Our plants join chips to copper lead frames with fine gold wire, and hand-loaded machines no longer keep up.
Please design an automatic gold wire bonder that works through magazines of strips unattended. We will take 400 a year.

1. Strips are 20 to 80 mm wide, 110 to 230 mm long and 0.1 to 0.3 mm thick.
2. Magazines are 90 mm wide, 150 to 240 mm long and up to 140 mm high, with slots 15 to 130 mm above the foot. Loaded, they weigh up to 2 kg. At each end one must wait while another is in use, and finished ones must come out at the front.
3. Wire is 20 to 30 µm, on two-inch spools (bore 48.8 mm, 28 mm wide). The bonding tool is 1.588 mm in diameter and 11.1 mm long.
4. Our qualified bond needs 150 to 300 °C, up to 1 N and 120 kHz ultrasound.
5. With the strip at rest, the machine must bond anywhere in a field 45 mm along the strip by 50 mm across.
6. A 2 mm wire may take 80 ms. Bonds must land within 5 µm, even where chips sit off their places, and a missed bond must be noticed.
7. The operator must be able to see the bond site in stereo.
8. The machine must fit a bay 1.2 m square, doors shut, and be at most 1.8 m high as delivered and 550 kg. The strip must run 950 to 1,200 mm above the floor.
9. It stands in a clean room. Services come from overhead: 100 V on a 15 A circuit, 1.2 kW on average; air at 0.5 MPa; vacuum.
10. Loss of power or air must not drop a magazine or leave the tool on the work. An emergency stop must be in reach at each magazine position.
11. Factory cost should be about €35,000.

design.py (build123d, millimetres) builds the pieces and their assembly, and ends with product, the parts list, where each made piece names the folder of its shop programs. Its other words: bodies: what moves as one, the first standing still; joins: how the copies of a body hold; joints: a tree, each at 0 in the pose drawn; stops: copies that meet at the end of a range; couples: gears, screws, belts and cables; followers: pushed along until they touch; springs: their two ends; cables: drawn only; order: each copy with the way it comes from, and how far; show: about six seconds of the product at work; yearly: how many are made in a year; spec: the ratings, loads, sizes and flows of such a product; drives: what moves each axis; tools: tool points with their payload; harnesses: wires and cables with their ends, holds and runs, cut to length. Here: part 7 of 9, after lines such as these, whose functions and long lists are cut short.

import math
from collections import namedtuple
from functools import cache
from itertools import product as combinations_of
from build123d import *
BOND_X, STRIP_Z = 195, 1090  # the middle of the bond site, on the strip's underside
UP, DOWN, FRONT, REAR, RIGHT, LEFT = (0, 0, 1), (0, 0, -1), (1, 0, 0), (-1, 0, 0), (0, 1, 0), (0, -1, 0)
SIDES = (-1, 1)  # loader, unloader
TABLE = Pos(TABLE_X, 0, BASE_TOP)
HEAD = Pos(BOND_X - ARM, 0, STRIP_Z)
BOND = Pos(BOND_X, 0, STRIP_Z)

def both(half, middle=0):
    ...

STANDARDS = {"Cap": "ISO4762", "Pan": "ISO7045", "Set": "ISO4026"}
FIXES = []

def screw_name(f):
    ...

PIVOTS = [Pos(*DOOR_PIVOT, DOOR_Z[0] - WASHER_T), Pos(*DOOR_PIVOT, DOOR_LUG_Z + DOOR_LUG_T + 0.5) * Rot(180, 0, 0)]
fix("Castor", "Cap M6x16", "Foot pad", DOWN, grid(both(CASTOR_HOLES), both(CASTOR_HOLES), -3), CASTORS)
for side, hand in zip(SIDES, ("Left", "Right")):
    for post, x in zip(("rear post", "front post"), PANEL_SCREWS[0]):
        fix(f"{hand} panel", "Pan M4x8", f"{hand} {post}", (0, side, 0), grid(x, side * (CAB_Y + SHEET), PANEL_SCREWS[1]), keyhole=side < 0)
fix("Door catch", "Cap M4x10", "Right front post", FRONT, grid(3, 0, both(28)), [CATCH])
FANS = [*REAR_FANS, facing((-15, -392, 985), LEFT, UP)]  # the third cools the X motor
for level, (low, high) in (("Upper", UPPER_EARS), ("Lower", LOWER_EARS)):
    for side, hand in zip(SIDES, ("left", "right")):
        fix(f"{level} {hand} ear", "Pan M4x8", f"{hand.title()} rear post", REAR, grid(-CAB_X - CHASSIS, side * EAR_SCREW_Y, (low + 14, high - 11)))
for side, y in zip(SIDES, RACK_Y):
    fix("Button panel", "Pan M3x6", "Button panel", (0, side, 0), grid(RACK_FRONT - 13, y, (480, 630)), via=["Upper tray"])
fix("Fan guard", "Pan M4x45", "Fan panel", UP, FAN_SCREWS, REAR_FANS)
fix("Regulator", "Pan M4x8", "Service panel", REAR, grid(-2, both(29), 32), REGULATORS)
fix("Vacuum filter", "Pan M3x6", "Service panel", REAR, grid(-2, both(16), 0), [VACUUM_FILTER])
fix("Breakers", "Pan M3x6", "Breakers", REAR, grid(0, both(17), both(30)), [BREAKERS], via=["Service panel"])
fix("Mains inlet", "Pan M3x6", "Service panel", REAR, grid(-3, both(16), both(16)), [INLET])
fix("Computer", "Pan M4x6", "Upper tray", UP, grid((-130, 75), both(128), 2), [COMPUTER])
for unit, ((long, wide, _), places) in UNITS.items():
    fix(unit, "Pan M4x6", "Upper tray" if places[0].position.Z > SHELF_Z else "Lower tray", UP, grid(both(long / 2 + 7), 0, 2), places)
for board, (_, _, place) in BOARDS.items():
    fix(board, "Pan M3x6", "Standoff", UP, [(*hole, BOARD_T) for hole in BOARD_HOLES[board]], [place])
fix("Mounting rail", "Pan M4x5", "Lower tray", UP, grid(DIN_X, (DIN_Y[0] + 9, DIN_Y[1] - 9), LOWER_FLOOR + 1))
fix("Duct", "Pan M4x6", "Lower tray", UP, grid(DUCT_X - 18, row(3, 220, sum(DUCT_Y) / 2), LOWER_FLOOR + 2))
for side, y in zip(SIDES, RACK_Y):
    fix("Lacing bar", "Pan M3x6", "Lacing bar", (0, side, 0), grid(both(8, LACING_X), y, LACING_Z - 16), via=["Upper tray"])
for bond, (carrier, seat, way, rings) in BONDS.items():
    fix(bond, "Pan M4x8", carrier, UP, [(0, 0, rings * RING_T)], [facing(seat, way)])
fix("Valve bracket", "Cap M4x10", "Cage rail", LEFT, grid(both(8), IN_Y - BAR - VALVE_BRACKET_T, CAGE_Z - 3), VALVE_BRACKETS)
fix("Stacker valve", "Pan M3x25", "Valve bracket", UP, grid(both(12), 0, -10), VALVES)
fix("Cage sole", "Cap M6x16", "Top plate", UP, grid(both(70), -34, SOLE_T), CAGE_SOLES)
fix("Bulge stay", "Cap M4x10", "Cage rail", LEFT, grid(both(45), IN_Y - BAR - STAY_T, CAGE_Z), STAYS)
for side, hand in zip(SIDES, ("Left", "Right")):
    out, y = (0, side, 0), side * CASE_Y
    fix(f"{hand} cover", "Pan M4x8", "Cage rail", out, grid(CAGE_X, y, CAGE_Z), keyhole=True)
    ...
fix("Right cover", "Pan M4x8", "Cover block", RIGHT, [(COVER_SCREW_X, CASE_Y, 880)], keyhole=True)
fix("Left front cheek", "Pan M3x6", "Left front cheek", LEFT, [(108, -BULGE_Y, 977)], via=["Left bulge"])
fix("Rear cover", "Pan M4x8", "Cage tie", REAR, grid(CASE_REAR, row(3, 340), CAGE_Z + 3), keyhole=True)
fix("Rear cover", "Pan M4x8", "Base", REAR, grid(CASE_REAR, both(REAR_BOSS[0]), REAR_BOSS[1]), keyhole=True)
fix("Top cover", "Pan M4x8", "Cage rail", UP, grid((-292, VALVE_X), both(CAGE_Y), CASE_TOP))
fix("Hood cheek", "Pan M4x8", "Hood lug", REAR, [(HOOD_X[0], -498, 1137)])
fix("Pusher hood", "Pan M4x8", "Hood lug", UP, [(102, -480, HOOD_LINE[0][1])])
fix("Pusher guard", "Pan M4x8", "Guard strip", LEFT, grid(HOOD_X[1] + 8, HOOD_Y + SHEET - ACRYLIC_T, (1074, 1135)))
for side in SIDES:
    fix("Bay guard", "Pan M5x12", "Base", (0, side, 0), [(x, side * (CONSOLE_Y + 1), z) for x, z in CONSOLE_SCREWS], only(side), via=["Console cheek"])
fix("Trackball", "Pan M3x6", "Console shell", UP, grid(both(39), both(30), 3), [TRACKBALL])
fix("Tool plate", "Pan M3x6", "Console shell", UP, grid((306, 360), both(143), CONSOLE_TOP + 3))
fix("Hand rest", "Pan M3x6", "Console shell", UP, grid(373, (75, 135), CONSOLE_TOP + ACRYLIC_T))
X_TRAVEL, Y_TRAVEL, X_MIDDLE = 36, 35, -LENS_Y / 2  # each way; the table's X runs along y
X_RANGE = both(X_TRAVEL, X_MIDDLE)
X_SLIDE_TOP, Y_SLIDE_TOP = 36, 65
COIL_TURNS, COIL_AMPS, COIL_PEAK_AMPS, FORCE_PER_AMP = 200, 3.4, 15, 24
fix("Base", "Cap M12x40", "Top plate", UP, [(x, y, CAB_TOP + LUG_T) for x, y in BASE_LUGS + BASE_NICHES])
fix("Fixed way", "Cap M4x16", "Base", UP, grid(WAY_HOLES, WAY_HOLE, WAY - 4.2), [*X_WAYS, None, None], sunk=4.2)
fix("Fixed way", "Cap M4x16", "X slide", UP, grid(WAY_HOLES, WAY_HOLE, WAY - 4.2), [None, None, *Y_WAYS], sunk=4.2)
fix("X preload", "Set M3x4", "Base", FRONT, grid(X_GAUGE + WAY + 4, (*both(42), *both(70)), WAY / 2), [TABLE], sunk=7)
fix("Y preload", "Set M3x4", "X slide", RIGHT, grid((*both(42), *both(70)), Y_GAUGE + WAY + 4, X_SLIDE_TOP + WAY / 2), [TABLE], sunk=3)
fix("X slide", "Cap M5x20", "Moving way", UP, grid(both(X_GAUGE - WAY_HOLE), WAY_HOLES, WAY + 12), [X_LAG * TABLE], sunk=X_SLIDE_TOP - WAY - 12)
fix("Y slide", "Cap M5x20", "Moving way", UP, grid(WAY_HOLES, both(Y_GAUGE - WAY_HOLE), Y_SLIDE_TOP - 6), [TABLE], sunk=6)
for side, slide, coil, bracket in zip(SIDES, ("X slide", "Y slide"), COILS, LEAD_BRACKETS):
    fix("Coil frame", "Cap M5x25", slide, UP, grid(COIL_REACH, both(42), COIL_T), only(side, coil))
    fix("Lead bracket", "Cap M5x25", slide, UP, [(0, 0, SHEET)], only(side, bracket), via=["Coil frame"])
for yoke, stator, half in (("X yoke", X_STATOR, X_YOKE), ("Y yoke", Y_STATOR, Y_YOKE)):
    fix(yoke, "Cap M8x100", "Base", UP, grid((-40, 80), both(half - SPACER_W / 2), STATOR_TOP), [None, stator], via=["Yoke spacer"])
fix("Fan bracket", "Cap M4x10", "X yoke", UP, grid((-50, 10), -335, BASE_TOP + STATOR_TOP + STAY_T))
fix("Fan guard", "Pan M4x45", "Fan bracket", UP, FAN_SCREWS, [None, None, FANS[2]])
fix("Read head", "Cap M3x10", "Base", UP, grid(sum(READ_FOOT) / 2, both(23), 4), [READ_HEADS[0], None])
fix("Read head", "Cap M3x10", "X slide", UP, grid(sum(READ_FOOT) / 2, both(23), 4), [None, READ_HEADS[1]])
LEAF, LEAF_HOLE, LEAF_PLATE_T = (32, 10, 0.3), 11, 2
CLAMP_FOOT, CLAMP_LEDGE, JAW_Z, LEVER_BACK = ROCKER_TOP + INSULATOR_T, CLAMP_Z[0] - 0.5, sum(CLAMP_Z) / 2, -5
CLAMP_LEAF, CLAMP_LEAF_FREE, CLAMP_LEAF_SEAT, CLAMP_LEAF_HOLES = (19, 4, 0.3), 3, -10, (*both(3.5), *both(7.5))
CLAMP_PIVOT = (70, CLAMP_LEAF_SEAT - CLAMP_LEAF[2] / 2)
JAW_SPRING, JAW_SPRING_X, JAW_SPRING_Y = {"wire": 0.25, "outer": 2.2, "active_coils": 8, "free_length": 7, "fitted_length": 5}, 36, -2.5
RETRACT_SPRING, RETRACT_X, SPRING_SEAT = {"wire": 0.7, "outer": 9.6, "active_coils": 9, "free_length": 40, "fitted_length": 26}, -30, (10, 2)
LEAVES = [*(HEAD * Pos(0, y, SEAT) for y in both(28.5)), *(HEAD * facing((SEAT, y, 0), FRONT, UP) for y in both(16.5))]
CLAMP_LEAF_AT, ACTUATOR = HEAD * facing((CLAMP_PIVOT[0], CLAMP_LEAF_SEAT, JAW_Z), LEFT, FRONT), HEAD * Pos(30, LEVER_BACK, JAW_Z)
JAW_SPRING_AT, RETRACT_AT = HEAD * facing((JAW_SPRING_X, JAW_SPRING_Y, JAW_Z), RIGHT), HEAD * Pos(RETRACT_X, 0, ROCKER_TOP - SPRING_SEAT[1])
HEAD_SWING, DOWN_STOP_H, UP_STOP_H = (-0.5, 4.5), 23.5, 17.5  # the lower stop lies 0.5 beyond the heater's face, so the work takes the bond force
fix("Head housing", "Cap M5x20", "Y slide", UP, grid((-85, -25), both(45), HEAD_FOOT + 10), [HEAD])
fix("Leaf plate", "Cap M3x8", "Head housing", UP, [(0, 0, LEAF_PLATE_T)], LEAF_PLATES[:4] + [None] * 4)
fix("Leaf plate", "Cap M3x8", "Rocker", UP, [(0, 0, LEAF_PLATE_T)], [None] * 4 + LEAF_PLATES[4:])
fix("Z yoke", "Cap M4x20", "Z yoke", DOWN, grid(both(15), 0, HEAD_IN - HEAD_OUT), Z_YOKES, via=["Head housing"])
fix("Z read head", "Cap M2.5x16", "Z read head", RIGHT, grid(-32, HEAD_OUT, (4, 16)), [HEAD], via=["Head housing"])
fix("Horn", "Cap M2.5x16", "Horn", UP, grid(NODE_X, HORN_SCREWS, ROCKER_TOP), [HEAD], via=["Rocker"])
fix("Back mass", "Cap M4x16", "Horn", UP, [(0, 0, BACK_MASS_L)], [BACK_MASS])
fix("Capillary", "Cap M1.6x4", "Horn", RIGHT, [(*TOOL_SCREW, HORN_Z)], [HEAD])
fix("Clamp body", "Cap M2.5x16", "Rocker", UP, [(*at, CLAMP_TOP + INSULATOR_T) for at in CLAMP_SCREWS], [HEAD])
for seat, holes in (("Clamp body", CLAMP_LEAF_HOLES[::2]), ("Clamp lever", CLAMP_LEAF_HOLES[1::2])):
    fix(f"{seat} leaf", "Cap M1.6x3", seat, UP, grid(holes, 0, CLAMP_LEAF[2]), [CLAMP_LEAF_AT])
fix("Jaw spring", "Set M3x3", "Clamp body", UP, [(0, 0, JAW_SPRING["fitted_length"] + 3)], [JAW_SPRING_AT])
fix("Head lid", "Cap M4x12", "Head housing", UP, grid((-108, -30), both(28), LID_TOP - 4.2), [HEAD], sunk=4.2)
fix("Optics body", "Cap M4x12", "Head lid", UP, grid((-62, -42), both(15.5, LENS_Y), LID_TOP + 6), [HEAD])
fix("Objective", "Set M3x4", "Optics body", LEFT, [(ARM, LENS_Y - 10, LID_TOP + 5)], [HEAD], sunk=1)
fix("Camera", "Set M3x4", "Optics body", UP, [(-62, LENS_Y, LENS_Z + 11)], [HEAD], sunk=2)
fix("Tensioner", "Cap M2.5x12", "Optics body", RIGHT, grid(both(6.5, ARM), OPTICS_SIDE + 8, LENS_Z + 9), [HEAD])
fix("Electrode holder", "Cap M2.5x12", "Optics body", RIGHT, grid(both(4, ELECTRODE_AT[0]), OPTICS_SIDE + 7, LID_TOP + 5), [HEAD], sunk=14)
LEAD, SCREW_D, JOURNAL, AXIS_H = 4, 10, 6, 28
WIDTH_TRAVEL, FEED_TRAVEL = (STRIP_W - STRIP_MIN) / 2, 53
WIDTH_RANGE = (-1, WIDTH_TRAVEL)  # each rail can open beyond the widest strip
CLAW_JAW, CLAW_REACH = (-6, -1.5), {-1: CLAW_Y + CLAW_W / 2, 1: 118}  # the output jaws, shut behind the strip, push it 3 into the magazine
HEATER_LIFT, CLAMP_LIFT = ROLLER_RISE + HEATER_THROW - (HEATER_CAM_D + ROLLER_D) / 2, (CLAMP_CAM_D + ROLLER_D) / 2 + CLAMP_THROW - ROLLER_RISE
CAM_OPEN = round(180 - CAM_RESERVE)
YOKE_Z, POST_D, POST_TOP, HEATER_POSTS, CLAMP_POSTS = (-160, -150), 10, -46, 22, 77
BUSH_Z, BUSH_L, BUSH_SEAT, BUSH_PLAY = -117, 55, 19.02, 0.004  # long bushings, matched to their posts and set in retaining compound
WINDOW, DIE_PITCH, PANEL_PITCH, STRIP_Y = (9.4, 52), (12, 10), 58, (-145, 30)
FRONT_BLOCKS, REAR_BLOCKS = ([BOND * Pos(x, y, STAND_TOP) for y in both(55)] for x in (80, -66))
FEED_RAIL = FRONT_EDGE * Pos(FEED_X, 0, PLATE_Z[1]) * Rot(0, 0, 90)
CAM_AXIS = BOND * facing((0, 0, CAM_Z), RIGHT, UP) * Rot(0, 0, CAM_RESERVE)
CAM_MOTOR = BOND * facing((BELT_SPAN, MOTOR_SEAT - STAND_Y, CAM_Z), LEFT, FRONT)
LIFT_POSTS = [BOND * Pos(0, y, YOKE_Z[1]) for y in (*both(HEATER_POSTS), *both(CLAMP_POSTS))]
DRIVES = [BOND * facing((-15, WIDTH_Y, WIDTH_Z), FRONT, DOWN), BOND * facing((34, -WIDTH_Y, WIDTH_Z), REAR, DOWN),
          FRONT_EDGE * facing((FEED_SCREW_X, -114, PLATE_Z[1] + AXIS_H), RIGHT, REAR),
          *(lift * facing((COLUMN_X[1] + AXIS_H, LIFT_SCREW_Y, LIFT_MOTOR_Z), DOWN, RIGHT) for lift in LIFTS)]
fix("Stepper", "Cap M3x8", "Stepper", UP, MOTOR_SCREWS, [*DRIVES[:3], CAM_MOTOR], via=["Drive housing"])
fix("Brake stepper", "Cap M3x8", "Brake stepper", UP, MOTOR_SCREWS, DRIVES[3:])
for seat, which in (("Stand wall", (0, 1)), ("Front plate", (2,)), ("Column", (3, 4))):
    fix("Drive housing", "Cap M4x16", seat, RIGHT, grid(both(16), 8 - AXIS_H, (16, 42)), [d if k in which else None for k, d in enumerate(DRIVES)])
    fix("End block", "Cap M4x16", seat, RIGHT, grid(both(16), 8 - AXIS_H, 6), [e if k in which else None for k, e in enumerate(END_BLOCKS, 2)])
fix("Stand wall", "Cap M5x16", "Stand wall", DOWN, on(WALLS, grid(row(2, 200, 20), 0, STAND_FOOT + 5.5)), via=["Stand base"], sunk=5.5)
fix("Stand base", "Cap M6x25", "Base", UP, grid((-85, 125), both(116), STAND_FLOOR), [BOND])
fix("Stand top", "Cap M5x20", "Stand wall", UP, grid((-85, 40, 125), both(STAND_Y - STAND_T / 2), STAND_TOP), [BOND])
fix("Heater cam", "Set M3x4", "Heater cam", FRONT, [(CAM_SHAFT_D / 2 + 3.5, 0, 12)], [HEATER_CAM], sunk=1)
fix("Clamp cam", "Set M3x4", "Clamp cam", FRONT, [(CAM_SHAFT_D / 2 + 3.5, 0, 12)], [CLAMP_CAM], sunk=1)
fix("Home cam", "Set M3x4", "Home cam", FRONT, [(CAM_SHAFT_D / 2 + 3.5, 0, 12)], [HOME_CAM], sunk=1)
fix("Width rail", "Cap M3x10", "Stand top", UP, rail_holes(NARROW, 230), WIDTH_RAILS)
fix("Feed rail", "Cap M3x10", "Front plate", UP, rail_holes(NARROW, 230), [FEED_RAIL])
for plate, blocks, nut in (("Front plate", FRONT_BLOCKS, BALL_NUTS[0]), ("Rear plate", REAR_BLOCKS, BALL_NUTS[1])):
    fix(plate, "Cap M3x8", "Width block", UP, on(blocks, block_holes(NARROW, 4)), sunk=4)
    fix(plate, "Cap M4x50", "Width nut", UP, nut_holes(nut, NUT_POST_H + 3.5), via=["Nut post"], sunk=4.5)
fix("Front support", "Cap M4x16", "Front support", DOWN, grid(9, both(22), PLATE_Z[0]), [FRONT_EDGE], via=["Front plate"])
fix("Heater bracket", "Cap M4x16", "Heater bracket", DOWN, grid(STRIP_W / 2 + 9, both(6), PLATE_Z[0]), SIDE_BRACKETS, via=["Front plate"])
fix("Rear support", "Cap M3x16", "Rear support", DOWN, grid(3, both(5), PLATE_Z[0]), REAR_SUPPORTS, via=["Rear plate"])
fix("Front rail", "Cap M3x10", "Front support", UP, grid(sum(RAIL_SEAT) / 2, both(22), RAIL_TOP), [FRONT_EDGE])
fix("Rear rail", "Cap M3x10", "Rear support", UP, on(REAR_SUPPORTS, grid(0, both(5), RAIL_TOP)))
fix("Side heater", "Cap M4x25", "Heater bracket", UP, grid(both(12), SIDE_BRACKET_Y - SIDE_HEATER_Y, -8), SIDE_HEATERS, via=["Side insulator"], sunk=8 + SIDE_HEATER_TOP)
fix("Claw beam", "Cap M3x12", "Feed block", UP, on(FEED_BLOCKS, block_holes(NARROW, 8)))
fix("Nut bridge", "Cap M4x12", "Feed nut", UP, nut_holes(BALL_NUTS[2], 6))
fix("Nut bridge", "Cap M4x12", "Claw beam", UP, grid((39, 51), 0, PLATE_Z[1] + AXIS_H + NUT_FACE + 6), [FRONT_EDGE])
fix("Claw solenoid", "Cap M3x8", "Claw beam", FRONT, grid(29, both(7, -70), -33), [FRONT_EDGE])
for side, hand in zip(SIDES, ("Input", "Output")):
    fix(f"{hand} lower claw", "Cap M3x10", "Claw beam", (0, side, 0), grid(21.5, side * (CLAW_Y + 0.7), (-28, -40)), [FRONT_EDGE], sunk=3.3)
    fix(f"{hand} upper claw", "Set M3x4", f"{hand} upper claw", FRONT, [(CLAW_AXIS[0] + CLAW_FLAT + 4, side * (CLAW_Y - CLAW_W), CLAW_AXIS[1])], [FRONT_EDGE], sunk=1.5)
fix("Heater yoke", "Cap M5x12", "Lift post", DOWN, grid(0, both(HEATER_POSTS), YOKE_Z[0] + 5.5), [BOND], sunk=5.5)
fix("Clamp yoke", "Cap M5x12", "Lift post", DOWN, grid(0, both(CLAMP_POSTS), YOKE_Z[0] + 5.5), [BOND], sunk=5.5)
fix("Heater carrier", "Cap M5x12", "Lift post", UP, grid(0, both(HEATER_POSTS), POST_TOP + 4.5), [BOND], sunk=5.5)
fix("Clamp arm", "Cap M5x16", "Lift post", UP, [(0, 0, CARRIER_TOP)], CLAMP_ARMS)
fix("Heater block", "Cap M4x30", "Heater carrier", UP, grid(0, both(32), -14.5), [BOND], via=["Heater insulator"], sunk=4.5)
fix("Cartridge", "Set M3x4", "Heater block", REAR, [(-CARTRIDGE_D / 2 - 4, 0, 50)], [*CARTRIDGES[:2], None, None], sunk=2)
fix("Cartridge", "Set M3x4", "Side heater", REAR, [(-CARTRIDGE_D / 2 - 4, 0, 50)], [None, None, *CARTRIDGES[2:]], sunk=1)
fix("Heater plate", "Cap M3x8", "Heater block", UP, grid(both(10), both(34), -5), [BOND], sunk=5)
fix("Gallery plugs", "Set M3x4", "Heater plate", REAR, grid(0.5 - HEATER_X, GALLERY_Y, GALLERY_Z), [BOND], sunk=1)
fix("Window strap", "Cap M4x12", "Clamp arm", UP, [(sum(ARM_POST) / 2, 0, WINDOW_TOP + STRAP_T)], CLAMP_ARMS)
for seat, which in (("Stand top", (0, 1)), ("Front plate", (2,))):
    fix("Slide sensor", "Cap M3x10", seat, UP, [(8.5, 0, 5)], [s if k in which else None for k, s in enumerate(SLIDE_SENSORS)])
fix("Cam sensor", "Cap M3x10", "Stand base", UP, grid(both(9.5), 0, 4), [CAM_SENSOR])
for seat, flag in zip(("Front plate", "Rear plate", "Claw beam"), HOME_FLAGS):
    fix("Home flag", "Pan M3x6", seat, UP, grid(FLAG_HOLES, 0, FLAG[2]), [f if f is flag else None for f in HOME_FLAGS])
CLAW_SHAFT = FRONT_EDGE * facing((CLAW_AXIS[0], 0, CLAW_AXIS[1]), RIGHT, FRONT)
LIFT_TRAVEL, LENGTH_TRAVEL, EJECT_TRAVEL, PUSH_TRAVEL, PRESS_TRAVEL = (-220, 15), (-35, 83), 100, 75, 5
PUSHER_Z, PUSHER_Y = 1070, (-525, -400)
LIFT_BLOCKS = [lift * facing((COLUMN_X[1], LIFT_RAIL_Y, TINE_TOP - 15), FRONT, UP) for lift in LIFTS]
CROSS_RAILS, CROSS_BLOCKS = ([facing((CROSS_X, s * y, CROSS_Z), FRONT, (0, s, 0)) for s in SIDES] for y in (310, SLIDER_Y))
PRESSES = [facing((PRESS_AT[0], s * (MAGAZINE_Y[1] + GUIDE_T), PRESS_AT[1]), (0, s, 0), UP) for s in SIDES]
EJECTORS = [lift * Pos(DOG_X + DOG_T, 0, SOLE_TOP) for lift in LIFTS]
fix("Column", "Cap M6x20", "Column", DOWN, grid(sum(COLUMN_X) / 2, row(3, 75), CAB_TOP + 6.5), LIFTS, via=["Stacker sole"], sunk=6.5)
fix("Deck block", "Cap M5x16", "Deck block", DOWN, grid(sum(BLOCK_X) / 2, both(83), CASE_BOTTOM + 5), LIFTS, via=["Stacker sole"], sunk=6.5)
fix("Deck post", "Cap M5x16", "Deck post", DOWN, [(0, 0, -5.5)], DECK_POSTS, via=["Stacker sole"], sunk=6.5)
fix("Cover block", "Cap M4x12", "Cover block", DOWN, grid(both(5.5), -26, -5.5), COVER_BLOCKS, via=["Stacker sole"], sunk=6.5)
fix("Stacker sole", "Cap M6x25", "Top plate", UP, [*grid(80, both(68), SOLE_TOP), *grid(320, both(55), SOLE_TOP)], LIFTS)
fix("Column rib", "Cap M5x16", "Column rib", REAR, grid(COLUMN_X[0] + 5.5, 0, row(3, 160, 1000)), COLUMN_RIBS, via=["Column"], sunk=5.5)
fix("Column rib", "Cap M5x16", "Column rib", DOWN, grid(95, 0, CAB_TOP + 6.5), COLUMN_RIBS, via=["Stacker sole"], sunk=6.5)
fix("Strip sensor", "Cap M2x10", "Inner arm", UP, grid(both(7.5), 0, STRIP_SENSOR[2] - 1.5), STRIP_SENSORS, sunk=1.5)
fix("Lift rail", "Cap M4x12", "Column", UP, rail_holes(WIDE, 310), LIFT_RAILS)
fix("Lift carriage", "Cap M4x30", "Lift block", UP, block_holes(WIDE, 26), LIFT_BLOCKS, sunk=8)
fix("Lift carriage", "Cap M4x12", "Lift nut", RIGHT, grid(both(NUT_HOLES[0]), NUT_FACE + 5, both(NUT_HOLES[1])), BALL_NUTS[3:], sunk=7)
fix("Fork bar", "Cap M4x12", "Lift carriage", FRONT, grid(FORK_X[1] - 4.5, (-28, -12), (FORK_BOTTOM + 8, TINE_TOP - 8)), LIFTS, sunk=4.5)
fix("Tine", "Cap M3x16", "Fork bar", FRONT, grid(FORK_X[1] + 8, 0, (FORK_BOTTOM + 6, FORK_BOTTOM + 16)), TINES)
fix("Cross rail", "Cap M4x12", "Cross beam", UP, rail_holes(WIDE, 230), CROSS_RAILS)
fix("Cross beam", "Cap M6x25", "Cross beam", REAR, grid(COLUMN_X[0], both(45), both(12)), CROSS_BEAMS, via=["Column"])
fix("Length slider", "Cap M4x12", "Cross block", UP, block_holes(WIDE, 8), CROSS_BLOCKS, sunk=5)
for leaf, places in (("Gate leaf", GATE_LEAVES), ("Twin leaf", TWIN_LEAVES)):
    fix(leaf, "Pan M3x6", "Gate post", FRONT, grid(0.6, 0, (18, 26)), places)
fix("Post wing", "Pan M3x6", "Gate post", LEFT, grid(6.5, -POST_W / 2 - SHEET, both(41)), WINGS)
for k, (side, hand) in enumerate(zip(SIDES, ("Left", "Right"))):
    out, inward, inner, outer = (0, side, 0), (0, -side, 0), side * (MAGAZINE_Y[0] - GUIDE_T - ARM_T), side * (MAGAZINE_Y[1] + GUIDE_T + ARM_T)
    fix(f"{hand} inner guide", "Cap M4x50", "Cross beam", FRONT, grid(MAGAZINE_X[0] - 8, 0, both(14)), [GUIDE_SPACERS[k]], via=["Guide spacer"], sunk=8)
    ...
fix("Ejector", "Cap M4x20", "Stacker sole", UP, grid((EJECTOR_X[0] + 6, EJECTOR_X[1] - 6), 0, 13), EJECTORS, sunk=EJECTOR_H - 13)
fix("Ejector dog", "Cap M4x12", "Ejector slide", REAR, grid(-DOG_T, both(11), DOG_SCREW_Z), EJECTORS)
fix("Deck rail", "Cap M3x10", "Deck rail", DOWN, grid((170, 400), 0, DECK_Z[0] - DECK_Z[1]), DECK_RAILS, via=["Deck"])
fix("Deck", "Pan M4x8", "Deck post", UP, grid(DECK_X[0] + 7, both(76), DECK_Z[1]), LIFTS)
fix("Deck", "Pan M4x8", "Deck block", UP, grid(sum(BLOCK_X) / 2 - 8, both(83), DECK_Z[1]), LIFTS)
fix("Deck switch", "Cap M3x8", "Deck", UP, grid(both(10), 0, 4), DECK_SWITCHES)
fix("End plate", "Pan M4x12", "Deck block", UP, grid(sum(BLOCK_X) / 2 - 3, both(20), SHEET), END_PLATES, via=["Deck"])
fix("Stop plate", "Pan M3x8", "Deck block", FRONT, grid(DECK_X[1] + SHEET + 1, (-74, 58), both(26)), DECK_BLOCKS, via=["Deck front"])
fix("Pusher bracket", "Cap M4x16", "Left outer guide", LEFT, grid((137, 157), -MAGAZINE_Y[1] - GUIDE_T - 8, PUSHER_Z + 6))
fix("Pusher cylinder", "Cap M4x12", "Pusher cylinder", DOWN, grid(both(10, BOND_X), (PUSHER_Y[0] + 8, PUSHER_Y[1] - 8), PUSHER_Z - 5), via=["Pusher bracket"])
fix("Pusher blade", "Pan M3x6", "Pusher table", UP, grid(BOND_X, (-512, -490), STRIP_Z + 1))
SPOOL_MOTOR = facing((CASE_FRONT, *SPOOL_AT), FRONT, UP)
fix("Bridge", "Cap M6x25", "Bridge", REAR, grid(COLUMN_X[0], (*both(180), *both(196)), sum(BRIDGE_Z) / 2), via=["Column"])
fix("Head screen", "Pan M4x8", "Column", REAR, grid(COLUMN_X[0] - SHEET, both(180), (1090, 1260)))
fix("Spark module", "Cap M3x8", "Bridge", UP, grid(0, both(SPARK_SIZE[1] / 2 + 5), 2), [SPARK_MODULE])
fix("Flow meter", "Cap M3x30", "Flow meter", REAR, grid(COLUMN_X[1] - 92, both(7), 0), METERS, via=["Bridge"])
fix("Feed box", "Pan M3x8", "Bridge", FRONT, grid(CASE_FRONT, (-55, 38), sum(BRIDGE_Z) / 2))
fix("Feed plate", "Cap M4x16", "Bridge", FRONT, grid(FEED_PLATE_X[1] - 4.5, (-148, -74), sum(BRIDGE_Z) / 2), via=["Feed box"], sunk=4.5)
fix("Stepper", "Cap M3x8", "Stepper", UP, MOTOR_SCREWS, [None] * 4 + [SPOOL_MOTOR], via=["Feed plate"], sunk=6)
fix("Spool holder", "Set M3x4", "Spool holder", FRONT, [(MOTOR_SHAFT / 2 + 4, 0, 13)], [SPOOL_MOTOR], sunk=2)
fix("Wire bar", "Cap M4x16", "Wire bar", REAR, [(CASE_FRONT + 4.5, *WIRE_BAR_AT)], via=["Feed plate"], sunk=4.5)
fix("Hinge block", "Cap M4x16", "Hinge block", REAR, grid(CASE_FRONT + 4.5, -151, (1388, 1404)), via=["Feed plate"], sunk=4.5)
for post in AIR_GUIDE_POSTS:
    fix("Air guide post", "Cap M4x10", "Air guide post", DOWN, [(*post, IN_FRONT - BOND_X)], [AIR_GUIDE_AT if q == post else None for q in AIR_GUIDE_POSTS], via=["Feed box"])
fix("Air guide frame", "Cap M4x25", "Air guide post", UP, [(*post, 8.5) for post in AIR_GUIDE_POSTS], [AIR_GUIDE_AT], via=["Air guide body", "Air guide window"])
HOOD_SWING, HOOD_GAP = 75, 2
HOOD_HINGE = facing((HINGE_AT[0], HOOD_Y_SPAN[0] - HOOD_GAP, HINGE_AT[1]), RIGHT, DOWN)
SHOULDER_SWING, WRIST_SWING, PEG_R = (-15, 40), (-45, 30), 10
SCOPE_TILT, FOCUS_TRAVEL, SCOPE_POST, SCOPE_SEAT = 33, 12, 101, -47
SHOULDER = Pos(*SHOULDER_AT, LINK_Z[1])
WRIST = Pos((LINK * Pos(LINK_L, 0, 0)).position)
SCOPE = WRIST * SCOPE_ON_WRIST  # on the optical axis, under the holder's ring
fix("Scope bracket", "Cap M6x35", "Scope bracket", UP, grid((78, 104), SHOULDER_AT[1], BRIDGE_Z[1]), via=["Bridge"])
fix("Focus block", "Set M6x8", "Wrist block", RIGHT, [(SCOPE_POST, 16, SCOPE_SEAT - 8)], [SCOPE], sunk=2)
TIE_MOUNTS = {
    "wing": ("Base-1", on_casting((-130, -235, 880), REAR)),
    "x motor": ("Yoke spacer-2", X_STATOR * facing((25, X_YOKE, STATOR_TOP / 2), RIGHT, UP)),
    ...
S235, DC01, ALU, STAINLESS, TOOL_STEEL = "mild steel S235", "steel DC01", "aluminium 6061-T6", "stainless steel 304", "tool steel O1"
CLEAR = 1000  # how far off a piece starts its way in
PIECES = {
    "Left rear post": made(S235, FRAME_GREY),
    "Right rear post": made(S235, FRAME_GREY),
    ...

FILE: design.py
PIECES |= {screw_name(f): {"bought": f"{STANDARDS[f.kind]} M{f.d:g}x{f.length:g}"} for f in FIXES}
for size in ("M4x25", "M4x30"):  # the heaters' screws pass little heat
    PIECES[f"Cap screw {size}"]["finish"] = STAINLESS
for piece_name, entry in PIECES.items():
    if "bought" not in entry:
        entry["folder"] = piece_name.lower().replace(" ", "_")

SCREWS, screw_count = {}, {}  # for each copy, the screws that fasten it and the way they come from
for joint in FIXES:
    for number, places in enumerate(joint.places, 1):
        first = screw_count.get(screw_name(joint), 0)
        screw_count[screw_name(joint)] = first + len(places)
        if places:
            names = [f"{screw_name(joint)}-{first + k + 1}" for k in range(len(places))]
            SCREWS.setdefault(f"{joint.piece}-{number}", []).append((names, [round(v, 6) for v in Plane(places[0]).z_dir], joint.length + joint.sunk))


def copies(text):
    """Copies by name: "Sill-2, Tine-1..4, Base" (the first, where no number is given)."""
    found = []
    for item in text.split(", "):
        name, _, numbers = item.rpartition("-") if "-" in item else (item, "", "1")
        first, _, last = numbers.partition("..")
        found += [f"{name}-{n}" for n in range(int(first), int(last or first) + 1)]
    return found


def screwed(text):
    """These copies with the screws that fasten them."""
    return [name for c in copies(text) for name in (c, *(n for names, _, _ in SCREWS.get(c, []) for n in names))]


def joined(how, these, those):
    """Each of these to the one of those in the same place of the list, or to the only one."""
    these, those = copies(these), copies(those)
    return [[a, b, how] for a, b in zip(these, those * (len(these) // len(those)))]


def lay(text, way, travel=CLEAR, path=None):
    return [{"put": [text] if text[0] == "@" else copies(text), **({"path": path} if path else {"from": list(way), "travel": travel})}]


def tighten(text, path=None):
    ways = {}
    for names, way, length in (s for c in copies(text) for s in SCREWS.get(c, [])):
        ways.setdefault((*way, length), []).extend(names)
    return [{"put": names, **({"path": path} if path else {"from": way, "travel": length + 2})} for (*way, length), names in ways.items()]


def fit(text, way, **more):
    return lay(text, way, **more) + tighten(text)


def each(text, way):
    return [step for c in copies(text) for step in fit(c, way)]


def bench(name, *steps):
    return [{"group": name, "steps": sum(steps, [])}]


def point(place, *offset):
    return [round(v, 3) for v in (place * Pos(*offset or (0, 0, 0))).position]


def axis(name, kind, on_body, place, way, travel=None, **more):
    """A joint, and the body of the same name that it moves."""
    return {"name": name, "type": kind, "on": on_body, "moves": name, "at": point(place), "axis": list(way), **({"range": list(travel)} if travel else {}), **more}


def stops(name, travel, low, high=None):
    return [{"joint": name, "at": at, "between": copies(pair)} for at, pair in zip(travel, (low, high or low))]


def gate_rollers(post):
    pair = f"{2 * post - 1}..{2 * post}"
    return f"Gate leaf-{pair}, Gate roller-{pair}, Twin leaf-{post}, Twin roller-{pair}"


MOUNT = {name: f"Tie mount-{n}" for n, name in enumerate(TIE_MOUNTS, 1)}
bodies = {
    "frame": [],
    "table x": screwed("Moving way-1..2, X slide, Fixed way-3..4, Coil frame, Table coil, Lead bracket, Table scale, Read head-2, Table stop-2") + screwed("Y preload")[1:],
    "table y": screwed("Moving way-3..4, Y slide, Coil frame-2, Table coil-2, Lead bracket-2, Table scale-2, Head dowel-1..2, Head housing, Head lid, Z yoke-1..2, Z magnet-1..4, Z read head, Pivot leaf-1..4, "
                       "Leaf plate-1..4, Optics body, Objective, Camera, Tensioner, Electrode holder, Spark electrode, Down stop, Up stop, Retract spring") + [MOUNT[n] for n in ("head", "optics", "optics side")],
    "head z": screwed("Rocker, Leaf plate-5..8, Z coil, Z scale, Horn, Piezo ring-1..4, Piezo electrode-1..2, Piezo sleeve, Back mass, Capillary, "
                      "Clamp body, Clamp insulator, Clamp bush-1..2, Clamp leaf, Jaw spring, Wire guide, Clamp actuator, Jaw-1") + screwed("Clamp body leaf")[1:],
    "wire clamp": copies("Clamp lever, Jaw-2, Actuator tip") + screwed("Clamp lever leaf")[1:],
    "spool": copies("Stepper shaft-5") + screwed("Spool holder, Spool ring, Wire spool"),
    "front rail": screwed("Width block-1..2, Width nut-1, Nut post-1, Front plate, Front support, Front rail, Heater bracket-1..2, Side insulator-1..2, Side heater-1..2, "
                          "Cartridge-3..4, Feed rail, Bumper-5..6, Drive housing-3, Bearing ring-3, Stepper-3, End block-1, Thrust bearing outer-3, Screw bearing outer-1, Slide sensor-3, Home flag-1"),
    "rear rail": screwed("Width block-3..4, Width nut-2, Nut post-2, Rear plate, Rear support-1..2, Rear rail, Home flag-2"),
    "feed": screwed("Feed block-1..2, Feed nut, Claw beam, Nut bridge, Input lower claw, Output lower claw, Claw solenoid, Home flag-3"),
    "strip": copies("Lead frame"),
    "claws": screwed("Claw shaft, Solenoid sleeve, Input upper claw, Output upper claw"),
    "camshaft": screwed("Camshaft, Heater cam, Clamp cam, Home cam, Cam pulley, Cam bearing inner-1..2"),
    "cam motor": copies("Stepper shaft-4, Motor pulley"),
    "heater": screwed("Heater yoke, Cam roller-1, Lift post-1..2, Heater carrier, Heater insulator, Heater block, Cartridge-1..2, Heater plate") + screwed("Gallery plugs")[1:],
    "window clamp": screwed("Clamp yoke, Cam roller-2, Lift post-3..4, Clamp arm-1..2, Window clamp, Window strap-1..2"),
    "pusher": screwed("Pusher table, Pusher blade"),
    "door": copies("Door, Door lug-1..2, Door pin-1..2, Earth stud-4, Lock washer-6, Earth nut-6"),
    "spool hood": copies("Spool hood, Spool hood cheek"),
    "scope arm": copies("Scope link, Link peg-1..2, Shoulder knob, Wrist knob"),
    "scope wrist": screwed("Wrist block, Focus block, Focus knob-1..2"),
    "focus": copies("Scope holder, Focus stop, Microscope, Scope nose, Eyepiece-1..2, Zoom knob-1..2, Scope screw"),
}
RAISED, UNCLAMPED = {"head z": 4}, {"head z": 4, "camshaft": CAM_OPEN}
RELEASED = UNCLAMPED | {"claws": 3}
NO_STRIP = {"camshaft": CAM_OPEN, "claws": 3, "strip": CLAW_REACH[1] + FEED_TRAVEL - STRIP_Y[0]}
EMPTY = RAISED | NO_STRIP
joints = [
    axis("table x", "slide", "frame", TABLE, RIGHT, X_RANGE, after=RAISED),
    axis("table y", "slide", "table x", TABLE * Pos(0, 0, X_SLIDE_TOP), FRONT, both(Y_TRAVEL), after=RAISED),
    axis("head z", "hinge", "table y", HEAD, LEFT, HEAD_SWING, flexes="Pivot leaf-1", after=NO_STRIP),  # at work the strip ends its stroke, before the stop
    axis("wire clamp", "hinge", "head z", HEAD * Pos(*CLAMP_PIVOT, JAW_Z), DOWN, (0, 0.4), flexes="Clamp leaf-1"),
    axis("spool", "hinge", "frame", SPOOL_MOTOR, FRONT),
    axis("front rail", "slide", "frame", FRONT_BLOCKS[0], REAR, WIDTH_RANGE, after=EMPTY),
    axis("rear rail", "slide", "frame", REAR_BLOCKS[0], FRONT, WIDTH_RANGE, after=EMPTY),
    axis("feed", "slide", "front rail", FEED_RAIL, RIGHT, both(FEED_TRAVEL), after=UNCLAMPED),
    axis("strip", "slide", "frame", BOND, RIGHT, (0, EMPTY["strip"]), comes_out=True, after=RELEASED),  # it leaves into the unloader
    axis("claws", "hinge", "feed", CLAW_SHAFT, RIGHT, (0, 3)),  # on a thinner strip, or none, they shut up to 0.25 further
    axis("camshaft", "hinge", "frame", CAM_AXIS, RIGHT, (0, CAM_OPEN), after=RAISED),
    axis("cam motor", "hinge", "frame", CAM_MOTOR, RIGHT),
    axis("heater", "slide", "frame", LIFT_POSTS[0], UP, (-HEATER_LIFT, 0)),
    axis("window clamp", "slide", "frame", LIFT_POSTS[2], UP, (0, CLAMP_LIFT)),  # it lies on the strip; with none it sinks onto the heater
    axis("door", "hinge", "frame", PIVOTS[0], DOWN, (0, 112), holds_by="hand"),  # its magnet keeps it shut
    axis("spool hood", "hinge", "frame", HOOD_HINGE, LEFT, (0, HOOD_SWING), holds_by=copies("Hood washer, Spool hood cheek")),
    axis("scope arm", "hinge", "frame", SHOULDER, UP, SHOULDER_SWING, holds_by=copies("Shoulder knob, Scope bracket")),
    axis("scope wrist", "hinge", "scope arm", WRIST, UP, WRIST_SWING, holds_by=copies("Wrist knob, Wrist block")),
    axis("focus", "slide", "scope wrist", SCOPE * Pos(59, 0, 0), Plane(SCOPE).z_dir, both(FOCUS_TRAVEL), holds_by=copies("Focus block, Scope holder")),
]
end_of_travel = [
    *stops("table x", X_RANGE, "X slide, Table stop-1"), *stops("table y", both(Y_TRAVEL), "Y slide, Table stop-2"),
    *stops("front rail", WIDTH_RANGE, "Width block-1, Bumper-2", "Width block-1, Bumper-1"),
    *stops("rear rail", WIDTH_RANGE, "Width block-3, Bumper-3", "Width block-3, Bumper-4"),
    *stops("feed", both(FEED_TRAVEL), "Feed block-1, Bumper-5", "Feed block-2, Bumper-6"), *stops("head z", HEAD_SWING, "Rocker, Down stop", "Rocker, Up stop"),
    *stops("pusher", (0, PUSH_TRAVEL), "Pusher table, Pusher cylinder"), *stops("focus", both(FOCUS_TRAVEL), "Scope holder, Focus block"),
]
springs = [
    *({"copy": f"Lift spring-{n}", "from": ["heater" if n < 3 else "window clamp", point(post)], "to": ["frame", point(post, 0, 0, BUSH_Z - YOKE_Z[1])]}
      for n, post in enumerate(LIFT_POSTS, 1)),
    *({"copy": f"Pivot leaf-{n}", "from": ["table y", point(leaf, -LEAF[0] / 2, 0, 0)], "to": ["head z", point(leaf, LEAF[0] / 2, 0, 0)]} for n, leaf in enumerate(LEAVES, 1)),
    {"copy": "Clamp leaf-1", "from": ["head z", point(CLAMP_LEAF_AT, -CLAMP_LEAF[0] / 2, 0, 0)], "to": ["wire clamp", point(CLAMP_LEAF_AT, CLAMP_LEAF[0] / 2, 0, 0)]},
    {"copy": "Jaw spring-1", "from": ["wire clamp", point(JAW_SPRING_AT)], "to": ["head z", point(JAW_SPRING_AT, 0, 0, JAW_SPRING["fitted_length"])]},
    {"copy": "Retract spring-1", "from": ["head z", point(RETRACT_AT)], "to": ["table y", point(RETRACT_AT, 0, 0, RETRACT_SPRING["fitted_length"])]},
]
couples = [{"follows": "cam motor", "drive": "camshaft", "between": copies("Motor pulley, Cam pulley"), "belt": "Cam belt-1"}]
drives = [
    {"joint": "table x", "by": copies("X magnet-1, Table coil-1"), "rated": round(FORCE_PER_AMP * COIL_AMPS), "peak": FORCE_PER_AMP * COIL_PEAK_AMPS, "speed": 800},
    # the Y magnets stand on the base, and their coil slides across them with the X slide
    {"joint": "table y", "by": copies("Y magnet-1, Table coil-2"), "with": "table x", "rated": round(FORCE_PER_AMP * COIL_AMPS), "peak": FORCE_PER_AMP * COIL_PEAK_AMPS, "speed": 800},
    {"joint": "head z", "by": copies("Z magnet, Z coil"), "rated": 0.6, "peak": 2, "speed": 300},
    {"joint": "wire clamp", "by": copies("Clamp actuator, Actuator tip"), "rated": 0.07, "peak": 0.1, "speed": 400},
    {"joint": "spool", "by": copies("Stepper-5, Stepper shaft-5"), "rated": 0.25, "peak": 0.4, "speed": 360},
    {"joint": "claws", "by": copies("Claw solenoid, Solenoid sleeve"), "rated": 0.1, "peak": 0.15, "speed": 150},
    {"joint": "camshaft", "by": copies("Stepper-4, Stepper shaft-4"), "rated": 0.47, "peak": 0.75, "speed": 900},
    {"joint": "pusher", "by": copies("Pusher cylinder, Pusher table"), "rated": 28, "peak": 35, "speed": 150},
]
joins = [
    *joined("weld", "Side rail-1..4", "Left rear post, Right rear post"), *joined("weld", "Side rail-1..4", "Left front post, Right front post"),
    *(j for hand in ("Left", "Right") for j in joined("weld", "Top rail-1..2, Middle rail-1..2, Sill-1..2", f"{hand} rear post, {hand} front post")),
    *joined("weld", "Top rail-1..2, Side rail-3..4", "Top plate"), *joined("weld", "Sill-1..2", "Floor"), *joined("weld", "Middle rail-1..2", "Shelf"),
    *joined("weld", "Runner-1..2", "Floor"), *joined("weld", "Runner-3..4", "Shelf"),
    *joined("weld", "Foot pad-1..4", "Sill-1, Sill-1, Sill-2, Sill-2"), *joined("weld", "Foot pad-1..4", "Side rail-1..2"),
    *joined("weld", "Pivot bracket-1..2", "Left front post"), *joined("weld", "Door lug-1..2", "Door"), *joined("press", "Earth stud-1..4", "Lower tray, Lower tray, Upper tray, Door"),
    *joined("snap", "Contactor, Terminal strip-1..4", "Mounting rail"), *joined("snap", "Duct lid", "Duct"),
    *joined("snap", "Riser grommet, Tray edging", "Upper tray"), *joined("snap", "Slot edging, Window edging", "Service panel"), *joined("snap", "Fan grommet-1..2", "Fan panel"),
    *joined("snap", "Column grommet-1..2", "Column-1"), *joined("snap", "Column grommet-3..4", "Column-2"), *joined("snap", "Pusher grommet", "Left bulge"),
    *joined("snap", "Roof grommet, Monitor grommet", "Top cover"), *joined("clamp", "Mains cord", "Cord gland"),
    *joined("weld", "Fan panel, Upper left ear, Upper right ear", "Upper tray"), *joined("weld", "Service panel, Lower left ear, Lower right ear", "Lower tray"),  # spot welds
    *joined("press", "Standoff-1..10", "Upper tray"), *joined("glue", "Panel tie mount", "Service panel"),
    *([MOUNT[name], carrier, "glue"] for name, (carrier, _) in TIE_MOUNTS.items()),
    *joined("weld", "Cage corner-1..2, Cage post-1..2", "Cage sole-1..2"), *joined("weld", "Cage corner-1..2, Cage post-1..2, Cage stub-1..2", "Cage rail-1..2"),
    *joined("weld", "Cage tie-1..2", "Cage rail-1"), *joined("weld", "Cage tie-1..2", "Cage rail-2"),
    *joined("weld", "Left bulge, Left rear cheek", "Left cover"), *joined("weld", "Left rear cheek, Left front cheek, Hood lug", "Left bulge"),
    *joined("weld", "Right bulge, Right rear cheek", "Right cover"), *joined("weld", "Right rear cheek, Right front cheek", "Right bulge"),
    *joined("weld", "Hood cheek, Guard strip", "Pusher hood"), *joined("weld", "Rear box", "Rear cover"), *joined("glue", "Rear strip", "Rear cover"),
    *joined("weld", "Cover stud-1..4", "Left cover, Right cover, Top cover, Rear cover"),
    *joined("weld", "Deck front-1..2", "Left skirt, Right skirt"), *joined("weld", "Feed box lid", "Feed box"),
    *joined("weld", "Console cheek-1..2", "Console shell"), *joined("glue", "Keypad, Badge", "Console shell"), *joined("glue", "Heat label", "Tool plate"),
    *joined("glue", "X magnet-1..2", "X yoke-1"), *joined("glue", "X magnet-3..4", "X yoke-2"),
    *joined("glue", "Y magnet-1..4", "Y yoke-1"), *joined("glue", "Y magnet-5..8", "Y yoke-2"),
    *joined("glue", "Table coil-1..2, Table scale-1..2", "Coil frame-1..2, X slide, Y slide"),
    *joined("glue", "Z magnet-1..4", "Z yoke-1, Z yoke-1, Z yoke-2, Z yoke-2"), *joined("glue", "Z coil, Z scale", "Rocker"),
    *joined("glue", "Jaw-1..2, Clamp actuator, Actuator tip", "Clamp body, Clamp lever"), *joined("glue", "Wire guide", "Clamp body"),
    *joined("clamp", "Capillary", "Horn"), *joined("glue", "Spark electrode", "Electrode holder"),
    *joined("press", "Cam bearing outer-1..2", "Motor wall, Stand wall"), *joined("press", "Cam bearing inner-1..2", "Camshaft"),
    *joined("clamp", "Cam pulley, Motor pulley, Solenoid sleeve", "Camshaft, Stepper shaft-4, Claw shaft"),
    *joined("glue", "Ball bushing-1..4", "Stand top"), *joined("weld", "Window strap-1..2", "Window clamp"),
    *joined("press", "Stand dowel-1..2", "Base"), *joined("press", "Head dowel-1..2", "Y slide"),
    *joined("press", "Screw bearing outer-1..3", "End block-1..3"), *joined("press", "Screw bearing inner-1..3", "Feed screw, Lift screw-1..2"),
    *joined("snap", "Frame counter", "Feed box"), *joined("snap", "Spool ring", "Spool holder"), *joined("press", "Wire spool", "Spool ring"),
    *joined("press", "Hood peg", "Hinge block"), *joined("glue", "Spool hood", "Spool hood cheek"), *joined("press", "Link peg-1..2", "Scope link"),
    *joined("glue", "Copy holder", "Monitor"),
    *joined("rests", "Monitor stand, Signal tower, Air hose, Vacuum hose, Mains cord, Mains plug", "Top cover"), *joined("rests", "Monitor", "Signal tower"),
]

for n, (side, bay, hand) in enumerate(zip(SIDES, ("loader", "unloader"), ("Left", "Right")), 1):
    bodies[bay] = screwed(f"Lift block-{n}, Lift nut-{n}, Lift carriage-{n}, Fork bar-{n}, Tine-{2 * n - 1}..{2 * n}")
    bodies[f"{bay} length"] = screwed(f"Cross block-{n}, Length slider-{n}, Thumb screw-{n}, {hand} outer guide, Wear strip-{n}, Outer arm-{n}, Gate post-{2 * n}, Post wing-{n}, "
                                      f"{gate_rollers(2 * n)}, Press cylinder-{n}")
    bodies[f"{bay} press"] = copies(f"Press rod-{n}")
    bodies[f"{bay} ejector"] = screwed(f"Ejector slide-{n}, Ejector dog-{n}")
    joints += [axis(bay, "slide", "frame", LIFT_BLOCKS[n - 1], UP, LIFT_TRAVEL),
               axis(f"{bay} length", "slide", "frame", CROSS_BLOCKS[n - 1], (0, side, 0), LENGTH_TRAVEL, holds_by=copies(f"Thumb screw-{n}, Cross rail-{n}")),
               axis(f"{bay} press", "slide", f"{bay} length", PRESSES[n - 1], (0, side, 0), (0, PRESS_TRAVEL)),
               axis(f"{bay} ejector", "slide", "frame", EJECTORS[n - 1], REAR, (0, EJECT_TRAVEL))]
    end_of_travel += [*stops(bay, LIFT_TRAVEL, f"Lift block-{n}, Bumper-{5 + 2 * n}", f"Lift block-{n}, Bumper-{6 + 2 * n}"),
                      *stops(f"{bay} length", LENGTH_TRAVEL, f"Cross block-{n}, Bumper-{9 + 2 * n}", f"Cross block-{n}, Bumper-{10 + 2 * n}"),
                      *stops(f"{bay} press", (0, PRESS_TRAVEL), f"Press rod-{n}, Press cylinder-{n}"), *stops(f"{bay} ejector", (0, EJECT_TRAVEL), f"Ejector slide-{n}, Ejector-{n}")]
    drives += [{"joint": f"{bay} press", "by": copies(f"Press cylinder-{n}, Press rod-{n}"), "rated": 80, "peak": 86, "speed": 50},
               {"joint": f"{bay} ejector", "by": copies(f"Ejector-{n}, Ejector slide-{n}"), "rated": 45, "peak": 50, "speed": 150}]
bodies["loader length"] += screwed("Pusher bracket, Pusher cylinder")
joints.append(axis("pusher", "slide", "loader length", Pos(BOND_X, PUSHER_Y[0], PUSHER_Z), RIGHT, (0, PUSH_TRAVEL)))

# each screw drive: its axis, the body that carries it, motor, screw and nut
SCREW_AXES = [("front rail", "frame", "Stepper", 1, "Width", 1), ("rear rail", "frame", "Stepper", 2, "Width", 2), ("feed", "front rail", "Stepper", 3, "Feed", 1),
              ("loader", "frame", "Brake stepper", 1, "Lift", 1), ("unloader", "frame", "Brake stepper", 2, "Lift", 2)]
drive_benches = []
for n, (name, carrier, motor, m, size, s) in enumerate(SCREW_AXES, 1):
    rotor, screw, shaft = f"{name} screw", f"{size} screw-{s}", f"{motor} shaft-{m}"
    bodies[rotor] = copies(f"{screw}, {shaft}, Coupling-{n}, Lock nut-{n}, Thrust bearing inner-{n}") + (copies(f"Screw bearing inner-{n - 2}") if n > 2 else [])
    joints.append(axis(rotor, "hinge", carrier, DRIVES[n - 1], Plane(DRIVES[n - 1]).z_dir))
    couples.append({"follows": rotor, "drive": name, "ratio": (-360 if name == "feed" else 360) / LEAD, "between": copies(f"{screw}, {size} nut-{s}"), "unit": True})
    drives.append({"joint": name, "by": copies(f"{motor}-{m}, {shaft}"), "rated": 300, "peak": 550, "speed": {"Width": 30, "Feed": 100, "Lift": 60}[size], "brake": size == "Lift"})
    joins += joined("clamp", f"{screw}, {shaft}", f"Coupling-{n}")
    tail = (lay(f"Screw bearing outer-{n - 2}, Screw bearing inner-{n - 2}", Plane(DRIVES[n - 1]).z_dir) + lay(f"End block-{n - 2}", Plane(DRIVES[n - 1]).z_dir)) if n > 2 else []
    ahead, behind = Plane(DRIVES[n - 1]).z_dir, -Plane(DRIVES[n - 1]).z_dir
    drive_benches.append(bench(
        f"{name} drive", lay(f"Drive housing-{n}", UP), lay(f"Thrust bearing outer-{n}, Thrust bearing inner-{n}", behind), lay(f"Bearing ring-{n}", behind),
        lay(f"{screw}, {size} nut-{s}", ahead), lay(f"Lock nut-{n}", behind),
        lay(f"Coupling-{n}", behind), fit(f"{motor}-{m}, {shaft}", behind), tail))
for n, fan in enumerate(FANS, 1):
    bodies[f"fan {n}"] = copies(f"Fan rotor-{n}")
    joints.append(axis(f"fan {n}", "hinge", "frame", fan, Plane(fan).z_dir))
    drives.append({"joint": f"fan {n}", "by": copies(f"Fan case-{n}, Fan rotor-{n}"), "rated": 0.012, "peak": 0.02, "speed": 15000})


def cabinet_order():
    return [
        *lay("Top plate", UP), *lay("Left rear post, Right rear post, Left front post, Right front post", DOWN), *lay("Side rail-3..4", DOWN), *lay("Top rail-1..2", DOWN), *lay("Middle rail-1..2", DOWN),
        *lay("Side rail-1..2", DOWN), *lay("Sill-1..2", DOWN), *lay("Foot pad-1..4", DOWN), *lay("Pivot bracket-1..2", FRONT), *lay("Floor, Shelf", FRONT), *lay("Runner-1..4", FRONT),
        *fit("Castor-1..4, Castor wheel-1..4", DOWN),
        *(step for n in range(1, 5) for step in bench(f"foot {n}", lay(f"Foot stem-{n}, Foot disc-{n}", UP), lay(f"Foot nut-{n}", UP)) + lay(f"@foot {n}", DOWN)),
        *fit("Base", UP)]


def table_order():
    steps = []
    for name, low, high, spacers in (("X", "1..2", "3..4", "1..2"), ("Y", "1..4", "5..8", "3..4")):
        steps += [*lay(f"{name} yoke-1", UP), *lay(f"{name} magnet-{low}, Yoke spacer-{spacers}", UP),
                  *bench(f"{name} upper yoke", lay(f"{name} yoke-2", UP), lay(f"{name} magnet-{high}", DOWN)), *lay(f"@{name} upper yoke", UP), *tighten(f"{name} yoke-2")]
    for n, (name, way) in enumerate((("X", LEFT), ("Y", REAR)), 1):
        ways = f"{2 * n - 1}..{2 * n}"
        steps += [*lay(f"Table stop-{n}", UP), *lay(f"Fixed way-{ways}, Moving way-{ways}", UP), *tighten(f"Fixed way-{2 * n - 1}"),
                  *fit(f"{name} slide", UP), *tighten(f"{name} preload"), *tighten(f"Fixed way-{2 * n}"),  # the second way is locked once it is preloaded
                  *lay(f"Table scale-{n}", UP), *fit(f"Read head-{n}", UP),
                  *bench(f"{name} coil", lay(f"Coil frame-{n}", UP), lay(f"Table coil-{n}", UP)), *lay(f"@{name} coil", way), *tighten(f"Coil frame-{n}"),
                  *fit(f"Lead bracket-{n}", UP)]
    return [
        *steps, *fit("Fan bracket", LEFT), *lay("Fan case-3, Fan rotor-3", LEFT), *fit("Fan guard-3", LEFT),
        *bench("piezo stack", each("Piezo electrode-1..2", UP), each("Piezo ring-1..4", RIGHT), lay("Piezo sleeve", REAR)),
        *bench("transducer", lay("Horn", UP), lay("@piezo stack", REAR), fit("Back mass", REAR), fit("Capillary", DOWN)),
        *bench("wire clamp", lay("Clamp body", UP), each("Jaw-1, Clamp lever, Jaw-2", UP), lay("Clamp leaf", LEFT), tighten("Clamp body leaf, Clamp lever leaf"),
               fit("Jaw spring", RIGHT), lay("Clamp actuator, Actuator tip", LEFT), lay("Wire guide", UP)),
        *bench("rocker", lay("Rocker", UP), lay("Z coil, Z scale", RIGHT), lay("@transducer", DOWN), tighten("Horn"),
               lay("Clamp insulator", UP), lay("@wire clamp", UP), lay("Clamp bush-1..2", UP), tighten("Clamp body")),
        *bench("left magnets", lay("Z yoke-1", UP), lay("Z magnet-1..2", RIGHT)), *bench("right magnets", lay("Z yoke-2", UP), lay("Z magnet-3..4", LEFT)),
        *bench("optics", lay("Optics body", UP), fit("Objective", DOWN), fit("Camera", REAR), each("Tensioner, Electrode holder", RIGHT)),
        *bench("head", lay("Head housing", UP), lay("Up stop", UP), lay("@left magnets", UP), lay("@right magnets", UP), tighten("Z yoke-1..2"), fit("Z read head", UP), lay("@rocker", UP),
               lay("Pivot leaf-1..4", UP), fit("Leaf plate-3..4", FRONT), fit("Leaf plate-1..2, Leaf plate-5..8", UP), lay("Retract spring", UP),
               bench("head lid", lay("Head lid", UP), lay("Down stop", DOWN)), lay("@head lid", UP), tighten("Head lid"), lay("@optics", UP), tighten("Optics body"), lay("Spark electrode", DOWN)),
        *lay("Head dowel-1..2", UP), *lay("@head", UP), *tighten("Head housing")]


def indexer_order():
    return [
        *bench("cam motor", lay("Motor wall", UP), fit("Stepper-4, Stepper shaft-4", RIGHT)),
        *bench("camshaft", lay("Camshaft", UP), each("Heater cam, Home cam", LEFT), fit("Clamp cam", RIGHT),
               lay("Cam bearing outer-1, Cam bearing inner-1", LEFT), lay("Cam bearing outer-2, Cam bearing inner-2", RIGHT), lay("@cam motor", LEFT), lay("Stand wall", RIGHT)),
        *bench("heater lift", lay("Heater yoke", UP), lay("Cam roller-1", LEFT), lay("Lift post-1..2", UP), tighten("Heater yoke"), lay("Lift spring-1..2", UP)),
        *bench("clamp lift", lay("Clamp yoke", UP), lay("Cam roller-2", LEFT, path=[[0, -15, 0], [60, 0, 0]]), lay("Lift post-3..4", UP), tighten("Clamp yoke"), lay("Lift spring-3..4", UP)),
        *bench("stand top", lay("Stand top", UP), lay("Ball bushing-1..4", UP), lay("@heater lift", DOWN), lay("@clamp lift", DOWN),
               fit("Width rail-1..2", UP), lay("Width block-1..2", FRONT), lay("Width block-3..4", REAR), lay("Bumper-1..4", UP), fit("Slide sensor-1..2", UP)),
        *bench("stand", lay("Stand base", UP), fit("Cam sensor", UP), lay("@camshaft", UP), tighten("Stand wall"), lay("@stand top", UP), tighten("Stand top"),
               lay("Cam pulley, Motor pulley", LEFT), [{"put": ["Cam belt-1"], "in_place": "wound"}]),  # the endless belt slips over the flanges with the motor slid in
        *lay("Stand dowel-1..2", UP), *lay("@stand", UP), *tighten("Stand base"),
        *drive_benches[0], *lay("@front rail drive", RIGHT), *drive_benches[1], *lay("@rear rail drive", LEFT), *tighten("Drive housing-1..2"), *lay("Nut post-1..2", UP),
        *bench("rear plate", lay("Rear plate", UP), fit("Rear support-1..2", UP), fit("Home flag-2", DOWN)), *lay("@rear plate", UP), *tighten("Rear plate"),
        *fit("Heater carrier", UP), *fit("Clamp arm-1..2", UP),
        *bench("front plate", lay("Front plate", UP), fit("Front support, Heater bracket-1..2", UP), fit("Home flag-1", DOWN)), *lay("@front plate", UP), *tighten("Front plate"),
        *bench("heater", lay("Heater block", UP), fit("Cartridge-1..2", RIGHT)),
        *bench("preheater", lay("Side heater-1", UP), fit("Cartridge-3", LEFT)), *bench("afterheater", lay("Side heater-2", UP), fit("Cartridge-4", RIGHT)),
        *lay("Heater insulator, Side insulator-1..2", UP), *lay("@heater", UP), *lay("@preheater", UP), *lay("@afterheater", UP),
        *tighten("Heater block, Side heater-1..2"),
        *bench("heater plate", lay("Heater plate", UP), tighten("Gallery plugs")), *lay("@heater plate", UP), *tighten("Heater plate"),
        *fit("Feed rail", UP), *lay("Feed block-1..2", RIGHT), *lay("Bumper-5..6", UP), *fit("Slide sensor-3", UP, travel=30),
        *bench("claw beam", lay("Claw beam", UP), fit("Home flag-3", DOWN)), *lay("@claw beam", UP, path=[[16, 0, 0], [0, 0, CLEAR]]), *tighten("Claw beam"),
        *drive_benches[2], *lay("@feed drive", UP), *tighten("Drive housing-3, End block-1"),
        *fit("Nut bridge", UP), *fit("Input lower claw", UP), *fit("Output lower claw", UP), *fit("Claw solenoid, Solenoid sleeve", UP),
        *fit("Front rail, Rear rail", UP), *lay("Lead frame", LEFT), *lay("Input upper claw, Output upper claw", UP), *lay("Claw shaft", RIGHT),
        *tighten("Input upper claw, Output upper claw"),
        *bench("window clamp", lay("Window clamp", UP), lay("Window strap-1..2", UP)), *lay("@window clamp", UP), *tighten("Window strap-1..2")]


def stacker_order(n, side, bay):
    out = (0, side, 0)
    return [
        *drive_benches[n + 2],
        *bench(bay, lay(f"Stacker sole-{n}", UP), fit(f"Column-{n}", UP), fit(f"Column rib-{n}", FRONT), lay(f"Column grommet-{2 * n - 1}..{2 * n}", FRONT),
               lay(f"Home sensor-{n}, Magazine sensor-{n}", REAR), lay(f"Sensor nut-{n}, Sensor nut-{n + 2}", REAR),
               fit(f"Lift rail-{n}", FRONT), lay(f"Lift block-{n}", UP), lay(f"Bumper-{5 + 2 * n}..{6 + 2 * n}", FRONT),
               lay(f"@{bay} drive", FRONT), tighten(f"Drive housing-{n + 3}, End block-{n + 1}"), each(f"Lift carriage-{n}, Fork bar-{n}, Tine-{2 * n - 1}..{2 * n}, Cross beam-{n}", FRONT),
               fit(f"Cross rail-{n}", FRONT), lay(f"Cross block-{n}", out), lay(f"Bumper-{9 + 2 * n}..{10 + 2 * n}", FRONT),
               fit(f"Cover block-{n}", FRONT), fit(f"Deck post-{2 * n - 1}..{2 * n}, Deck block-{n}", UP), lay(f"Stop button-{n}", FRONT), lay(f"Stop button nut-{n}", REAR, path=[[-40, 0, 0], [0, 0, 600]]),
               bench(f"{bay} ejector", lay(f"Ejector-{n}, Ejector slide-{n}", UP), fit(f"Ejector dog-{n}", REAR)),
               lay(f"@{bay} ejector", UP, path=[[15, 0, 0], [0, 0, 600]]), tighten(f"Ejector-{n}")),
        *lay(f"@{bay}", FRONT), *tighten(f"Stacker sole-{n}", path=[[0, 0, 110], [600, 0, 0]]),
        *bench(f"{bay} deck", lay(f"Deck-{n}", UP), fit(f"Deck rail-{3 * n - 2}..{3 * n}, Deck switch-{n}", UP)),
        *lay(f"@{bay} deck", UP, path=[[0, 0, 40], [600, 0, 0]]), *tighten(f"Deck-{n}")]


def gate_order(n, side, bay, hand):
    out, inward = (0, side, 0), (0, -side, 0)
    pusher = bench("pusher", lay("Pusher bracket", UP), fit("Pusher cylinder, Pusher table", UP), fit("Pusher blade", UP)) + lay("@pusher", out) + tighten("Pusher bracket")
    return [
        *bench(f"{bay} inner gate", lay(f"{hand} inner guide", UP), fit(f"Inner arm-{n}", inward), fit(f"Strip sensor-{n}", out),
               fit(f"Gate post-{2 * n - 1}", FRONT), fit(gate_rollers(2 * n - 1), FRONT)),
        *lay(f"Guide spacer-{n}", FRONT), *lay(f"@{bay} inner gate", FRONT), *tighten(f"{hand} inner guide"), *fit(f"End plate-{n}", UP),
        *bench(f"{bay} outer gate", lay(f"Length slider-{n}", UP), fit(f"{hand} outer guide", FRONT), fit(f"Wear strip-{n}", FRONT)),
        *lay(f"@{bay} outer gate", UP), *tighten(f"Length slider-{n}"), *lay(f"Thumb screw-{n}", FRONT), *fit(f"Outer arm-{n}", out),
        *bench(f"{bay} outer post", lay(f"Gate post-{2 * n}", UP), fit(gate_rollers(2 * n), FRONT), fit(f"Post wing-{n}", inward)),
        *lay(f"@{bay} outer post", FRONT), *tighten(f"Gate post-{2 * n}"), *fit(f"Press cylinder-{n}, Press rod-{n}", out), *(pusher if side < 0 else [])]
